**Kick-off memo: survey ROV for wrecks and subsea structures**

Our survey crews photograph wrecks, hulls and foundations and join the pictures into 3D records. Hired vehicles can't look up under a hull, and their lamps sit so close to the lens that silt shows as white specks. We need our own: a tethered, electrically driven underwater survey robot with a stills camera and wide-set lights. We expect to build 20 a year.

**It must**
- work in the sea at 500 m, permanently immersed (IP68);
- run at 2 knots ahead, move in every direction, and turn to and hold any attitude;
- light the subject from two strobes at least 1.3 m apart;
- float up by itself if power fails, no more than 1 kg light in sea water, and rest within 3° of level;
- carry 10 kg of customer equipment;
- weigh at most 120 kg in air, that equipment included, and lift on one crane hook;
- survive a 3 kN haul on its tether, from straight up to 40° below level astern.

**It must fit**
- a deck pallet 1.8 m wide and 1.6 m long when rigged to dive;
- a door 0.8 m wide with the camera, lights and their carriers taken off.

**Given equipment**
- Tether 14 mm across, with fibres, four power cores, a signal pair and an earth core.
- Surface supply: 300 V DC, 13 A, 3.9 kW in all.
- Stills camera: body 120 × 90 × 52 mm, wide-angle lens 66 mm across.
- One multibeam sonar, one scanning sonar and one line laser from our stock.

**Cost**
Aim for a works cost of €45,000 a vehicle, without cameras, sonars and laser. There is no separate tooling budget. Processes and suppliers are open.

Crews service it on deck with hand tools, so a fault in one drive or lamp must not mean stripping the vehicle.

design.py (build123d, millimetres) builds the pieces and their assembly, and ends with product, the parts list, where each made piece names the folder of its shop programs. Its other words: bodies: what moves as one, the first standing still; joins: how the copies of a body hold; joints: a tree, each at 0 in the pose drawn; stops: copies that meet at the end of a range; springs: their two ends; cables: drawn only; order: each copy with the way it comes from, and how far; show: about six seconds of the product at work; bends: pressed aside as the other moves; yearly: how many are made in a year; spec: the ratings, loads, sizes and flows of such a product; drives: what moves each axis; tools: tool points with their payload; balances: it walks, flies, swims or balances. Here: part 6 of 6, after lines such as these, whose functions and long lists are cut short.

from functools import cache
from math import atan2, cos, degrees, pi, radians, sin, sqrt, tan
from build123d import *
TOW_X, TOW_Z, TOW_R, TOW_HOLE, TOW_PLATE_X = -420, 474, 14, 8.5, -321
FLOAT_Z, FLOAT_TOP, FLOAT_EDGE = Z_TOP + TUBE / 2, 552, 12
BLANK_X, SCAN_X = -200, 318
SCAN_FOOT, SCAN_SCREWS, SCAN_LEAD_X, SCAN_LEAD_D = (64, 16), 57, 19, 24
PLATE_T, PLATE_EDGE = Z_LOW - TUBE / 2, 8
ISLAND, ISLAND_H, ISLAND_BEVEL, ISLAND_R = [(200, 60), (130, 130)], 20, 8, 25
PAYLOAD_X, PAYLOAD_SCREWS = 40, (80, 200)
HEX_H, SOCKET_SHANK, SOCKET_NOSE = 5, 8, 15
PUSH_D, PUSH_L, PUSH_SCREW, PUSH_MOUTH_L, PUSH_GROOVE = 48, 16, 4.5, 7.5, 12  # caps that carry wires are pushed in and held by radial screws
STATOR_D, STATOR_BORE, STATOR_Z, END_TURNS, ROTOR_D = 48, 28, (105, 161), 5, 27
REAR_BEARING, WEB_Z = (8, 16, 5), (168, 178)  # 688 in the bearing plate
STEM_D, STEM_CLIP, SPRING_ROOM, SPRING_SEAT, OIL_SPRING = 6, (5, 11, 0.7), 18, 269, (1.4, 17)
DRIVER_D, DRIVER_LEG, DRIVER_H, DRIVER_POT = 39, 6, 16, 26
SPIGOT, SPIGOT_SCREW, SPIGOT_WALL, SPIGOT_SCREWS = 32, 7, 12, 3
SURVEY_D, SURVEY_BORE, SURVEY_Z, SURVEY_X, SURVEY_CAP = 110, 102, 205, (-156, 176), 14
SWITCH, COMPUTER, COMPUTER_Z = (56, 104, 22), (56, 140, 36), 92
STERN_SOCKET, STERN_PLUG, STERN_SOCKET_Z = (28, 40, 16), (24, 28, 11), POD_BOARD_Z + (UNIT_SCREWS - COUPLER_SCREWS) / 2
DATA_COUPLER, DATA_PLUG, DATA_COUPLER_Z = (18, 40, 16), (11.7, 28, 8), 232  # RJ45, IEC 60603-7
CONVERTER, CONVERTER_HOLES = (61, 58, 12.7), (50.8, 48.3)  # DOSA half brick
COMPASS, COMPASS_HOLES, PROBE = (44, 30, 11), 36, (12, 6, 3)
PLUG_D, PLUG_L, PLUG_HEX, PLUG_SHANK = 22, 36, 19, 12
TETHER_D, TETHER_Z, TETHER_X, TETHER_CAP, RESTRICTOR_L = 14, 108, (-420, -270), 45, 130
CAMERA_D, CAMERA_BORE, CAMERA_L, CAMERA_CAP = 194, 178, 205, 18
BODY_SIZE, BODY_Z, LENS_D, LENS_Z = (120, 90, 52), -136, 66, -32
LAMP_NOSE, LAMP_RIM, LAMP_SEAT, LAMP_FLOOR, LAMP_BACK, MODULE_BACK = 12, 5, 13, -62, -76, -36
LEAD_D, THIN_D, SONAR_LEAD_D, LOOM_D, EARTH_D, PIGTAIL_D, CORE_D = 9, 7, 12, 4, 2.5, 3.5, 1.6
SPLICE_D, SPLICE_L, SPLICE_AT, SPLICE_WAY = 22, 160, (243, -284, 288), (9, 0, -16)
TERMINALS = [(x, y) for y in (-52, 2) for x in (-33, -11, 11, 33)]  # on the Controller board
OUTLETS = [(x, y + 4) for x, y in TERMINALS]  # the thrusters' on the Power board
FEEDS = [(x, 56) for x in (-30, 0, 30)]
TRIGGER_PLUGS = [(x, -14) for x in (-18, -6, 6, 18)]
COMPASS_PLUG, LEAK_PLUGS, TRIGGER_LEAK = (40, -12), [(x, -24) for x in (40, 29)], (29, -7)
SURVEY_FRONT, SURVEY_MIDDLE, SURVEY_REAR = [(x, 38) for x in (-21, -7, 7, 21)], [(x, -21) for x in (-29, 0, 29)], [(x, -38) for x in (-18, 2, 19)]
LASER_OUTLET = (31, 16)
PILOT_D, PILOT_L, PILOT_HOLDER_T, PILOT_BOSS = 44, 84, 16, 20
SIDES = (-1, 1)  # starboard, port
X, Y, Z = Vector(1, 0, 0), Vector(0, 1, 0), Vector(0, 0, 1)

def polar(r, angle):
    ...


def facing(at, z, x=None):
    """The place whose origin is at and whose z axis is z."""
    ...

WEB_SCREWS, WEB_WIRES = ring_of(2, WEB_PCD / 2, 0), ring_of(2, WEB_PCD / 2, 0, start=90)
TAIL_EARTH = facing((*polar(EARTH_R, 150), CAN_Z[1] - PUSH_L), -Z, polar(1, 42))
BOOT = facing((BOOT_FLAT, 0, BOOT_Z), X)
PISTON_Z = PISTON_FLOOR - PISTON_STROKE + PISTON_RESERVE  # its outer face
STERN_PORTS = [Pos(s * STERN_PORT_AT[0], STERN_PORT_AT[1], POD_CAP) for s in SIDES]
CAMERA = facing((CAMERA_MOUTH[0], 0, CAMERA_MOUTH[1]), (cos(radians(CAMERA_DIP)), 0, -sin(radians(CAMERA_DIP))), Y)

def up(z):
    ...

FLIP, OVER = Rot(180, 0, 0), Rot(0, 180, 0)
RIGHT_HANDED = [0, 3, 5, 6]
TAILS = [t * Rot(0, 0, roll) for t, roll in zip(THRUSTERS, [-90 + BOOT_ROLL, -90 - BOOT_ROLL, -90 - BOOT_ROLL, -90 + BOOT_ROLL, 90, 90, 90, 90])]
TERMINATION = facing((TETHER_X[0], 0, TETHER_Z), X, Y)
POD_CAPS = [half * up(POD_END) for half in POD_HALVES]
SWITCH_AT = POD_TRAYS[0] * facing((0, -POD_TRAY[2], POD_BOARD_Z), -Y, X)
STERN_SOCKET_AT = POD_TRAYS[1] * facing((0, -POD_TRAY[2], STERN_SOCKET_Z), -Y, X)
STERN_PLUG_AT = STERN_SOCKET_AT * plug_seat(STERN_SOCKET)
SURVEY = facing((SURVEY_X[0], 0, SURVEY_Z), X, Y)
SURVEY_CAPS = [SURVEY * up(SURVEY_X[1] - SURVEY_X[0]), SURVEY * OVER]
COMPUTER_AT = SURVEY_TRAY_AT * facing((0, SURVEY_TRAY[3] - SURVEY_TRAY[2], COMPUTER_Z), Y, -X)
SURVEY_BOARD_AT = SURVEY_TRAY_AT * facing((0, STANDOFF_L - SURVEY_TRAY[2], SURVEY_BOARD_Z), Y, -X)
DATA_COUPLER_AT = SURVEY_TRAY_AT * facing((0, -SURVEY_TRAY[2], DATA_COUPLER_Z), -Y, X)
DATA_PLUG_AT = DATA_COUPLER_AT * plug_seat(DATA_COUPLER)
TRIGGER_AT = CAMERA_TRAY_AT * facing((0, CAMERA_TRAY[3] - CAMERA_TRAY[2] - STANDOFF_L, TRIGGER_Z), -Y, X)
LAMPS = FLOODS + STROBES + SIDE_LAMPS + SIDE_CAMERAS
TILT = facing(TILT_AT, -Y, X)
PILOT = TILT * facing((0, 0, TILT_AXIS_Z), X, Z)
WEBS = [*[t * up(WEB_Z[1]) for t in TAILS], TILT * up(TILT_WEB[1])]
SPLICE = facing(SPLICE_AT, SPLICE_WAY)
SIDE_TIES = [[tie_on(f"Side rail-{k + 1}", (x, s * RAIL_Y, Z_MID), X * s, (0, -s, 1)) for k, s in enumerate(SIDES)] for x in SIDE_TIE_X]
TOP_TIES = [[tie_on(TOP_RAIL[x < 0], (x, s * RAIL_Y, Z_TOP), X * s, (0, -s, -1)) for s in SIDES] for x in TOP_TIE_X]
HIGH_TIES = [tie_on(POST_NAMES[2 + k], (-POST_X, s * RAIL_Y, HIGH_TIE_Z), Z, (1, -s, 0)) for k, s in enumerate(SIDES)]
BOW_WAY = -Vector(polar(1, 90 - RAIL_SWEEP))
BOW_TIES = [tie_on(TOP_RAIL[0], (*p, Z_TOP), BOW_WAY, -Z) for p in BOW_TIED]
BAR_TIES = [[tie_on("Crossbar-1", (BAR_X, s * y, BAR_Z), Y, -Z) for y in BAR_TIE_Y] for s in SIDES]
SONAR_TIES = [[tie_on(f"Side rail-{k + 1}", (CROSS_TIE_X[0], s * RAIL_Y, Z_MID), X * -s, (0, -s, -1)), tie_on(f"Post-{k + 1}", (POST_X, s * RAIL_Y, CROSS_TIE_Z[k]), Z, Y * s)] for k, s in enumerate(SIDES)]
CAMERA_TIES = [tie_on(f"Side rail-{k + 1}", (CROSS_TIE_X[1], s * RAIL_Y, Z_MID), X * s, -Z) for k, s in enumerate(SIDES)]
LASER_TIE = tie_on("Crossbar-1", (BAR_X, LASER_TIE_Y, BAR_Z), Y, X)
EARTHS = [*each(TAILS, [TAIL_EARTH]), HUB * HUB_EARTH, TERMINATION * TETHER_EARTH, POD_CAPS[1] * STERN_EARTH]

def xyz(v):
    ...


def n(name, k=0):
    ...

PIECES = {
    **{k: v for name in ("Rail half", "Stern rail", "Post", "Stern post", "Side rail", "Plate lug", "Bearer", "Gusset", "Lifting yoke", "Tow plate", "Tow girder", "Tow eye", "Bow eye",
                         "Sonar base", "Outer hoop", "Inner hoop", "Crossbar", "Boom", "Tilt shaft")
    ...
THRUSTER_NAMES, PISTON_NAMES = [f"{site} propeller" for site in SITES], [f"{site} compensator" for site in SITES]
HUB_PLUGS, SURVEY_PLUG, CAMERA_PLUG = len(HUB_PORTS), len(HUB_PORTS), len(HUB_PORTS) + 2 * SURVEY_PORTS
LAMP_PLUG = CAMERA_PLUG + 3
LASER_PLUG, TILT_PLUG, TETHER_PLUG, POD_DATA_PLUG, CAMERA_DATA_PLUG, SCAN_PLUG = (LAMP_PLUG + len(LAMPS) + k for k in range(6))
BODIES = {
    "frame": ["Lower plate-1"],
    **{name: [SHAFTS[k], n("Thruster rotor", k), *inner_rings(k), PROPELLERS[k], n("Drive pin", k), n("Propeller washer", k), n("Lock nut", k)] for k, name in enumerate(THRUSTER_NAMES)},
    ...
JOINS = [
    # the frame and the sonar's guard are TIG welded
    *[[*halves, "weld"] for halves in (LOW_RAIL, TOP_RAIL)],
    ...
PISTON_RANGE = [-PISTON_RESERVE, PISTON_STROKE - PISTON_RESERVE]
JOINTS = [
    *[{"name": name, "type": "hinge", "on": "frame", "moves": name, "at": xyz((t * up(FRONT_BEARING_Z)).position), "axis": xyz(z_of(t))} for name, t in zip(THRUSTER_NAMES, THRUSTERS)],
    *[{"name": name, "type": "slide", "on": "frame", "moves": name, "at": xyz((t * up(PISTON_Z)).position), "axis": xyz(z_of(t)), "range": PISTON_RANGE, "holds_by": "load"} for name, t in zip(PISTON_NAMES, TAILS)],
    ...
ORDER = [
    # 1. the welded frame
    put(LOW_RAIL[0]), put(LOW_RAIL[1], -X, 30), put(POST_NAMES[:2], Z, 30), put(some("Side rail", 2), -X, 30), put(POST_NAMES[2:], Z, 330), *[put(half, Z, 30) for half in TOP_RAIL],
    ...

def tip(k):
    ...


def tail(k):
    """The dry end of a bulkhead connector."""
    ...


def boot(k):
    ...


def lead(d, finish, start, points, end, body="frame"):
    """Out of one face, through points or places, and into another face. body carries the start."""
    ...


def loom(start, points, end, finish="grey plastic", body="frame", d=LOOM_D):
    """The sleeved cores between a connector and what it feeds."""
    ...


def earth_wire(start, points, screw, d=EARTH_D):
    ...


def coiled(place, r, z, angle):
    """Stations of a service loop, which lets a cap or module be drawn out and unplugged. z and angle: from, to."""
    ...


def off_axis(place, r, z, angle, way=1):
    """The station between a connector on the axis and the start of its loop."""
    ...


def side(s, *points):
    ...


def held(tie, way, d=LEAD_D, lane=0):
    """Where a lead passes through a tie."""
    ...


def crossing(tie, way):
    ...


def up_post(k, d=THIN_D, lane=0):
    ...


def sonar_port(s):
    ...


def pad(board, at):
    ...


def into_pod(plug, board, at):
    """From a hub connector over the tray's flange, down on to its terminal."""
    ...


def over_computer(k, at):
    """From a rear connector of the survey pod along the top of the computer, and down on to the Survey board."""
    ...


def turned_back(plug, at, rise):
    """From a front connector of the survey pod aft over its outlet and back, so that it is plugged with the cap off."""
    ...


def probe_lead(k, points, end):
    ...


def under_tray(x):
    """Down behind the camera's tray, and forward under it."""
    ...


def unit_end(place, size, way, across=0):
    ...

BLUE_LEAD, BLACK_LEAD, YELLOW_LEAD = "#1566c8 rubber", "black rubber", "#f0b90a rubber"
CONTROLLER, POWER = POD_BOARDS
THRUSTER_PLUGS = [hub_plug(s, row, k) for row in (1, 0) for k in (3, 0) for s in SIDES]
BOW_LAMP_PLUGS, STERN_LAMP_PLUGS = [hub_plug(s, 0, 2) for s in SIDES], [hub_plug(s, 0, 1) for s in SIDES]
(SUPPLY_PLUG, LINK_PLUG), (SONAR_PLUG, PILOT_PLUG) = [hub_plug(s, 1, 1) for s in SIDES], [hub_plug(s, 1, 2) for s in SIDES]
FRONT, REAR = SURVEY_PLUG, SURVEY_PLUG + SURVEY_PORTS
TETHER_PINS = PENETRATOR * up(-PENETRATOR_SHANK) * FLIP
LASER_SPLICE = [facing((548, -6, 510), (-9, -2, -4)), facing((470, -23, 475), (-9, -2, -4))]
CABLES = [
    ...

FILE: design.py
    # thrusters; the upper ones' spare length is tied in loops between side rail and top rail
    *[cable for k, s in enumerate(SIDES) for cable in (
        lead(THIN_D, BLUE_LEAD, boot(k), [facing((246, s * 128, 68), Y * s), facing((246, s * 250, 72), Y * s), *up_post(k, THIN_D, 1 - k), *side(s, (205, 262, 280), (130, 215, 280), (75, 150, 280))], tip(THRUSTER_PLUGS[k])),
        lead(THIN_D, BLUE_LEAD, boot(2 + k), [*side(s, (-190, 287, 80)), *up_post(2 + k), *side(s, (-170, 275, 295), (-125, 215, 325), (-68, 130, 304))], tip(THRUSTER_PLUGS[2 + k])),
        lead(LEAD_D, BLUE_LEAD, boot(4 + k), [*side(s, (205, 185, 305), (190, 232, 352), (165, 288, 386)), held(SIDE_TIES[0][k], -X, lane=-1), *side(s, (10, 296, 410)), held(TOP_TIES[1][k], -X),
                                              held(HIGH_TIES[k], -Z), *side(s, (-160, 245, 360), (-20, 170, 325))], tip(THRUSTER_PLUGS[4 + k])),
        lead(LEAD_D, BLACK_LEAD, boot(6 + k), [*side(s, (-190, 215, 300), (-150, 272, 345)), held(SIDE_TIES[1][k], X), *side(s, (20, 284, 402)), held(TOP_TIES[0][k], X),
                                               *side(s, (185, 280, 410), (150, 240, 378), (-20, 205, 352), (-58, 138, 322))], tip(THRUSTER_PLUGS[6 + k])),
        # lamps and cameras
        lead(LEAD_D, BLACK_LEAD, tip(LAMP_PLUG + 2 + k), side(s, (-125, 225, 252), (-50, 165, 272)), tip(STERN_LAMP_PLUGS[k])),
        lead(THIN_D, BLACK_LEAD, tip(LAMP_PLUG + 4 + k), [*side(s, (470, 710, 395), (480, 665, 320), (495, 610, 285), (455, 500, 280), (395, 390, 288), (356, 325, 295)), *[held(tie, Y * -s, THIN_D) for tie in BAR_TIES[k][::-1]],
                                                          *side(s, (326, 163, 325), (335, 110, 368), (375, 60, 392))], tip(CAMERA_PLUG + k), ("starboard strobe", "port strobe")[k]),
        lead(LEAD_D, BLACK_LEAD, tip(LAMP_PLUG + 6 + k), side(s, (-125, 170, 300), (-190, 125, 300), (-262, 62, 255)), tip(REAR + 4 - 3 * k)),
        lead(LEAD_D, BLUE_LEAD, tip(LAMP_PLUG + 8 + k), [*side(s, (10, 180, 305), (-35, 220, 322)), crossing(CAMERA_TIES[k], Y * s), *side(s, (-36, 346, 305), (-12, 336, 256), (40, 305, 241), (85, 280, 256), (140, 240, 265), (230, 145, 262), (278, 62, 230))],
             tip(FRONT + 1 + 3 * k)))],
    # the multibeam sonar's two leads pass outboard of the posts
    *[lead(SONAR_LEAD_D, YELLOW_LEAD, tip(REAR + 3 - k), [*side(s, (-262, 42, 212), (-248, 112, 275), (-200, 160, 325), (-125, 190, 366), (-68, 245, 374)), crossing(SONAR_TIES[k][0], (0, s, -1)),
                                                         *side(s, *fall), crossing(SONAR_TIES[k][1], X), *side(s, *bow, (385, 130, 110))], sonar_port(s))
      for k, (s, fall, bow) in enumerate(((-1, [(-59, 333, 253), (-38, 340, 197), (23, 348, 168), (121, 348, 152)], [(290, 280, 138), (335, 200, 122)]),
                                          (1, [(-59, 331, 253), (-40, 333, 150), (40, 333, 98)], [(300, 290, 108), (345, 205, 115)])))],
    lead(LEAD_D, BLACK_LEAD, tip(LAMP_PLUG), side(-1, (278, 362, 420), (246, 318, 408), (236, 283, 350)), SPLICE * up(15) * FLIP),
    lead(SPLICE_D, BLACK_LEAD, SPLICE * up(15), [], SPLICE * up(SPLICE_L - 15) * FLIP),
    lead(LEAD_D, BLACK_LEAD, SPLICE * up(SPLICE_L - 15), [*side(-1, (318, 286, 118), (280, 294, 88)), *up_post(0, LEAD_D, -1), *side(-1, (212, 268, 296), (125, 222, 298), (45, 145, 296))], tip(BOW_LAMP_PLUGS[0])),
    lead(LEAD_D, BLACK_LEAD, tip(LAMP_PLUG + 1), [(278, 362, 420), (250, 305, 405), (205, 287, 368), held(SIDE_TIES[0][1], -X, lane=1), held(SIDE_TIES[2][1], -X), (26, 262, 368), (24, 200, 335), (20, 135, 310)], tip(BOW_LAMP_PLUGS[1])),
    lead(THIN_D, BLACK_LEAD, tip(LASER_PLUG), [], LASER_SPLICE[0] * FLIP, "laser"),
    lead(TETHER_D, BLACK_LEAD, LASER_SPLICE[0], [], LASER_SPLICE[1] * FLIP),
    lead(LEAD_D, BLUE_LEAD, LASER_SPLICE[1], [*side(-1, (425, 60, 432), (380, 122, 375)), crossing(LASER_TIE, -Z), *side(-1, (378, 170, 225), (372, 185, 160), (340, 150, 122), (305, 95, 115), (282, 48, 140), (262, 22, 175))], tip(FRONT + 2)),
    lead(THIN_D, BLACK_LEAD, tip(TILT_PLUG), [(290, -22, 255), (250, 5, 285), (190, 75, 290), (100, 120, 272), (40, 115, 285)], tip(PILOT_PLUG)),
    # the pilot camera's lead lies in a slack S, and bends on five diameters or more over the whole tilt
    lead(THIN_D, BLACK_LEAD, PILOT * up(-PILOT_L / 2) * FLIP, [(233, 244, 250), (210, 204, 248), (222, 160, 240), (278, 96, 216), (290, 58, 200), (269, 26, 187)], tip(FRONT + 3), "pilot camera"),
    lead(THIN_D, BLACK_LEAD, tip(SCAN_PLUG), [facing((SCAN_X + SCAN_LEAD_X, 0, FLOAT_Z + 4), -Z), *side(-1, (350, 50, 438)), *[held(tie, BOW_WAY, THIN_D) for tie in BOW_TIES], *side(-1, (325, 285, 437), (268, 295, 420), (205, 287, 370)),
                                              held(SIDE_TIES[0][0], -X, THIN_D, 1), held(SIDE_TIES[2][0], -X, THIN_D), *side(-1, (26, 262, 368), (28, 190, 330), (30, 115, 285))], tip(SONAR_PLUG)),
    # inside the thrusters, lamps, tilt drive and termination, each with a plug and a service loop
    *[loom(t * Pos(0, -2, -3) * BOOT * up(-SOCKET_SHANK) * FLIP, coiled(t, 13, (217, 204), (-125, -485)), t * Pos(-7, 3, WEB_Z[1] + DRIVER_H), d=PIGTAIL_D) for t in TAILS],
    *[earth_wire(t * Pos(0, 3, 0) * BOOT * up(-SOCKET_SHANK) * FLIP, [t * facing((8, 3, 214), -Z), t * facing((12, 6, 197), (0.3, 0.5, -1)), t * facing((10, 16.5, 190), (-1, 0.6, 0))], t * TAIL_EARTH, CORE_D) for t in TAILS],
    *[loom(t * p * up(DRIVER_LEG) * FLIP, [], t * p * up(STATOR_Z[1] + END_TURNS - WEB_Z[1])) for t in WEBS[:8] for p in WEB_WIRES],
    *[loom(tail(LAMP_PLUG + k), [off_axis(place, 14, -54, 60), *coiled(place, 14, (-52, -46), (60, 420))], place * Pos(*polar(12, 100), MODULE_BACK) * FLIP, body={4: "starboard strobe", 5: "port strobe"}.get(k, "frame"), d=PIGTAIL_D) for k, place in enumerate(LAMPS)],
    loom(tail(TILT_PLUG), [off_axis(TILT, 17, 174, 60, -1), *coiled(TILT, 17, (169, 125), (60, 780))], WEBS[8] * Pos(0, 17, 3), d=PIGTAIL_D),
    loom(TETHER_PINS, [TERMINATION * up(30), off_axis(TERMINATION, 17, 55, 60), *coiled(TERMINATION, 17, (66, 100), (60, 420)), TERMINATION * facing((*polar(10, 130), 112), (*polar(-1, 90), 1))], tail(TETHER_PLUG)),
    earth_wire(TETHER_PINS * Pos(-5, 0), [TERMINATION * facing((-6, 0, 28), (-0.2, 0, 1)), TERMINATION * facing((-14, 8, 38), (-0.3, 1, 0)), TERMINATION * facing((-10, 19, 27), (1, 0.3, -1))], EARTHS[9]),
    probe_lead(4, [TERMINATION * facing((0, -12, PUSH_L + 11), Y), TERMINATION * facing((0, -5, PUSH_L), -Z)], TETHER_PINS * Pos(0, -5)),
    # inside the main pod
    *[into_pod(plug, POWER, at) for plug, at in zip(THRUSTER_PLUGS, OUTLETS)],
    *[into_pod(plug, CONTROLLER, at) for plug, at in zip((*BOW_LAMP_PLUGS, *STERN_LAMP_PLUGS, PILOT_PLUG, SONAR_PLUG, LINK_PLUG), TERMINALS)],
    into_pod(SUPPLY_PLUG, POWER, FEEDS[0]),
    earth_wire(tail(SUPPLY_PLUG), [(-45, -15, 400), facing((-82, -14, 442), (-1, -0.1, 0.2))], EARTHS[8]),
    loom(pad(POWER, FEEDS[1]), coiled(POD_CAPS[1], 44, (-30, -22), (120, 420)), POD_CAPS[1] * facing((-12, CONVERTER[1] / 2, -CONVERTER[2] / 2), Y)),
    earth_wire(pad(POWER, FEEDS[1]), [*coiled(POD_CAPS[1], 38, (-34, -20), (120, 660)), POD_CAPS[1] * facing((43, -16, -7), (0.3, 1, 0.6))], EARTHS[10]),
    loom(POD_CAPS[1] * facing((12, CONVERTER[1] / 2, -CONVERTER[2] / 2), Y), coiled(POD_CAPS[1], 57, (-8, -16), (120, 540)), STERN_PLUG_AT * Pos(-6, 0, STERN_PLUG[1])),
    loom(unit_end(STERN_SOCKET_AT, STERN_SOCKET, -1, -6), [facing((-90, 6, 376), X), facing((60, 8, 440), (1, 0, 0.3)), facing((190, 15, 452), X)], pad(CONTROLLER, FEEDS[0])),
    loom(pad(CONTROLLER, FEEDS[1]), [(266, 0, 418), (283, 0, 396)], unit_end(SWITCH_AT, SWITCH, 1), "blue plastic"),
    loom(pad(CONTROLLER, FEEDS[2]), [facing((x, 0, 455), -X) for x in (190, -190)], pad(POWER, FEEDS[2]), "blue plastic"),
    loom(tail(SUPPLY_PLUG), [(15, -15, 385), (80, 0, 374)], unit_end(SWITCH_AT, SWITCH, -1), "yellow plastic"),
    loom(tail(LINK_PLUG), [(15, 15, 385), (80, 12, 374)], unit_end(SWITCH_AT, SWITCH, -1, 12), "blue plastic"),
    loom(POD_CAPS[1] * STERN_PORTS[1] * up(-PLUG_SHANK) * FLIP, coiled(POD_CAPS[1], 51, (-14, -18), (-30, 210)), STERN_PLUG_AT * Pos(6, 0, STERN_PLUG[1]), "blue plastic", d=PIGTAIL_D),
    loom(unit_end(STERN_SOCKET_AT, STERN_SOCKET, -1, 6), [facing((-90, -6, 376), X), facing((60, -18, 432), (1, 0, 0.2)), facing((150, -28, 440), X)], pad(CONTROLLER, TERMINALS[7]), "blue plastic", d=PIGTAIL_D),
    loom(POD_CAPS[0] * facing((0, COMPASS[1] / 2, -COMPASS[2] / 2), Y), [*coiled(POD_CAPS[0], 46, (-10, -28), (140, 440)), facing((215, -36, 445), -X)], pad(CONTROLLER, COMPASS_PLUG), "blue plastic", d=PIGTAIL_D),
    probe_lead(0, [(118, -35, 362), facing((135, -64, 392), Z), (145, -52, 415)], pad(CONTROLLER, LEAK_PLUGS[0])),
    probe_lead(1, [facing((-112, 0, 364), Z), facing((-90, 0, 374), X), facing((60, -30, 420), (1, -0.2, 0.1)), (130, -32, 422)], pad(CONTROLLER, LEAK_PLUGS[1])),
    # inside the survey pod and the camera
    *[turned_back(FRONT + k, SURVEY_FRONT[j], 40) for k, j in ((1, 3), (0, 2), (3, 0), (4, 1))],
    turned_back(FRONT + 2, LASER_OUTLET, 38),
    loom(tail(POD_DATA_PLUG), [off_axis(SURVEY_CAPS[0], 17, -7, 20, -1), *coiled(SURVEY_CAPS[0], 17, (-9, -15), (20, 560))], DATA_PLUG_AT * up(DATA_PLUG[1]), "blue plastic", d=PIGTAIL_D),
    loom(unit_end(DATA_COUPLER_AT, DATA_COUPLER, -1), [SURVEY * facing(at, way) for at, way in (((-14, -29, SPIGOT - 4), -Z), ((-14, -16, 12), Y), ((-14, -2, SPIGOT - 4), Z))],
         unit_end(COMPUTER_AT, COMPUTER, -1, 14), "blue plastic", d=PIGTAIL_D),
    *[over_computer(k, at) for k, at in ((0, SURVEY_REAR[0]), (1, SURVEY_MIDDLE[0]), (4, SURVEY_MIDDLE[2]), (3, SURVEY_REAR[1]))],
    *[loom(tail(REAR + k), [facing((SURVEY_X[0] + SPIGOT - 3, y, SURVEY_Z + z), X)], unit_end(COMPUTER_AT, COMPUTER, -1, -y), "blue plastic") for k, y, z in ((0, 0, 4), (2, 12, -2))],
    loom(pad(SURVEY_BOARD_AT, SURVEY_MIDDLE[1]), [facing((56, 6, SURVEY_Z + 6), (-1, 0.2, -0.2))], unit_end(COMPUTER_AT, COMPUTER, 1, -12), d=PIGTAIL_D),
    probe_lead(2, [(-90, -20, SURVEY_Z - 36), facing((-50, -44, SURVEY_Z - 14), (1, 0, 0.8)), facing((35, -34, SURVEY_Z + 8), X)], pad(SURVEY_BOARD_AT, SURVEY_REAR[2])),
    *[loom(tail(CAMERA_PLUG + k), [CAMERA * facing((x, -10, 14 - CAMERA_L), -Y), *under_tray(x)], pad(TRIGGER_AT, (x, y))) for k, (x, y) in zip((1, 2, 0), (TRIGGER_PLUGS[3], TRIGGER_PLUGS[1], TRIGGER_PLUGS[0]))],
    loom(CAMERA * facing((TRIGGER_PLUGS[2][0], 0, BODY_Z - BODY_SIZE[2] / 2), -Z), under_tray(TRIGGER_PLUGS[2][0]), pad(TRIGGER_AT, TRIGGER_PLUGS[2]), "blue plastic"),
    loom(tail(CAMERA_DATA_PLUG), [], CAMERA * facing((0, 10, BODY_Z - BODY_SIZE[2] / 2), -Z), "blue plastic"),
    probe_lead(3, [CAMERA * facing(at, way) for at, way in (((-8, -85, -140), -Z), ((10, -85, -160), X), ((28, -80, -145), Z))], pad(TRIGGER_AT, TRIGGER_LEAK)),
]


def thrust(turns):
    return {name: turn * 360 * (1 if k in RIGHT_HANDED else -1) for k, (name, turn) in enumerate(zip(THRUSTER_NAMES, turns))}

product = {
    "name": "Eight-thruster survey ROV (underwater robot) with camera and lighting booms",
    "yearly": 20,
    "pieces": PIECES,
    "bodies": BODIES,
    "joins": JOINS,
    "joints": JOINTS,
    "stops": [{"joint": name, "at": at, "between": [n(piece, k), n("Compensator bonnet", k)]} for k, name in enumerate(PISTON_NAMES) for at, piece in zip(PISTON_RANGE, ("Stem clip", "Compensator piston"))],
    "bends": [[n("Rolling diaphragm", k), n("Compensator piston", k)] for k in range(8)],
    "springs": [{"copy": n("Compensator spring", k), "from": [name, xyz((TAILS[k] * up(PISTON_Z)).position)], "to": ["frame", xyz((TAILS[k] * up(SPRING_SEAT)).position)]} for k, name in enumerate(PISTON_NAMES)],
    "drives": [*[{"joint": name, "by": [n("Thruster stator", k), n("Thruster rotor", k)], "rated": 1.2, "peak": 2.4, "speed": 18000, "brake": False} for k, name in enumerate(THRUSTER_NAMES)],
               {"joint": "pilot camera tilt", "by": ["Tilt gearmotor-1", "Tilt gearmotor shaft-1"], "rated": 0.6, "peak": 1.2, "speed": 30, "brake": False}],
    "tools": [{"on": "Lower plate-1", "at": [PAYLOAD_X, 0, PLATE_T + ISLAND_H], "payload_kg": 10}],  # on four inserts; what it weighs in water beyond the midship plates, it brings as foam
    "balances": True,
    "cables": CABLES,
    "order": ORDER,
    "show": [
        {"light": True, "seconds": 0.5},
        {"move": {**thrust([0, 0, 0, 0, 3, 3, 3, 3]), "pilot camera tilt": 70}, "seconds": 1.5},
        {"move": {**thrust([4, 4, 4, 4, 5, 5, 1, 1]), "pilot camera tilt": 30}, "seconds": 1.5, "steady": True},
        {"move": {**thrust([6, 2, 6, 2, 5, 5, 1, 1]), "pilot camera tilt": 0}, "seconds": 1.2},
        {"move": {**thrust([6, 2, 6, 2, 2, 2, -2, -2]), "pilot camera tilt": -70}, "seconds": 1.5},
    ],
    # the mass is an estimate: 66 kg bare and 22 kg of survey rig; with foam for 500 m, oil and leads it comes to 99 kg
    "spec": {"grams": 88000, "depth_m": 500, "volts": 300, "watts": 3900, "ip": 68, "use": "outdoor, wet",
             "loads": [{"on": "Tow eye-1", "newtons": 3000, "way": [0, 0, 1], "at": [TOW_X, 0, TOW_Z]}]},
}
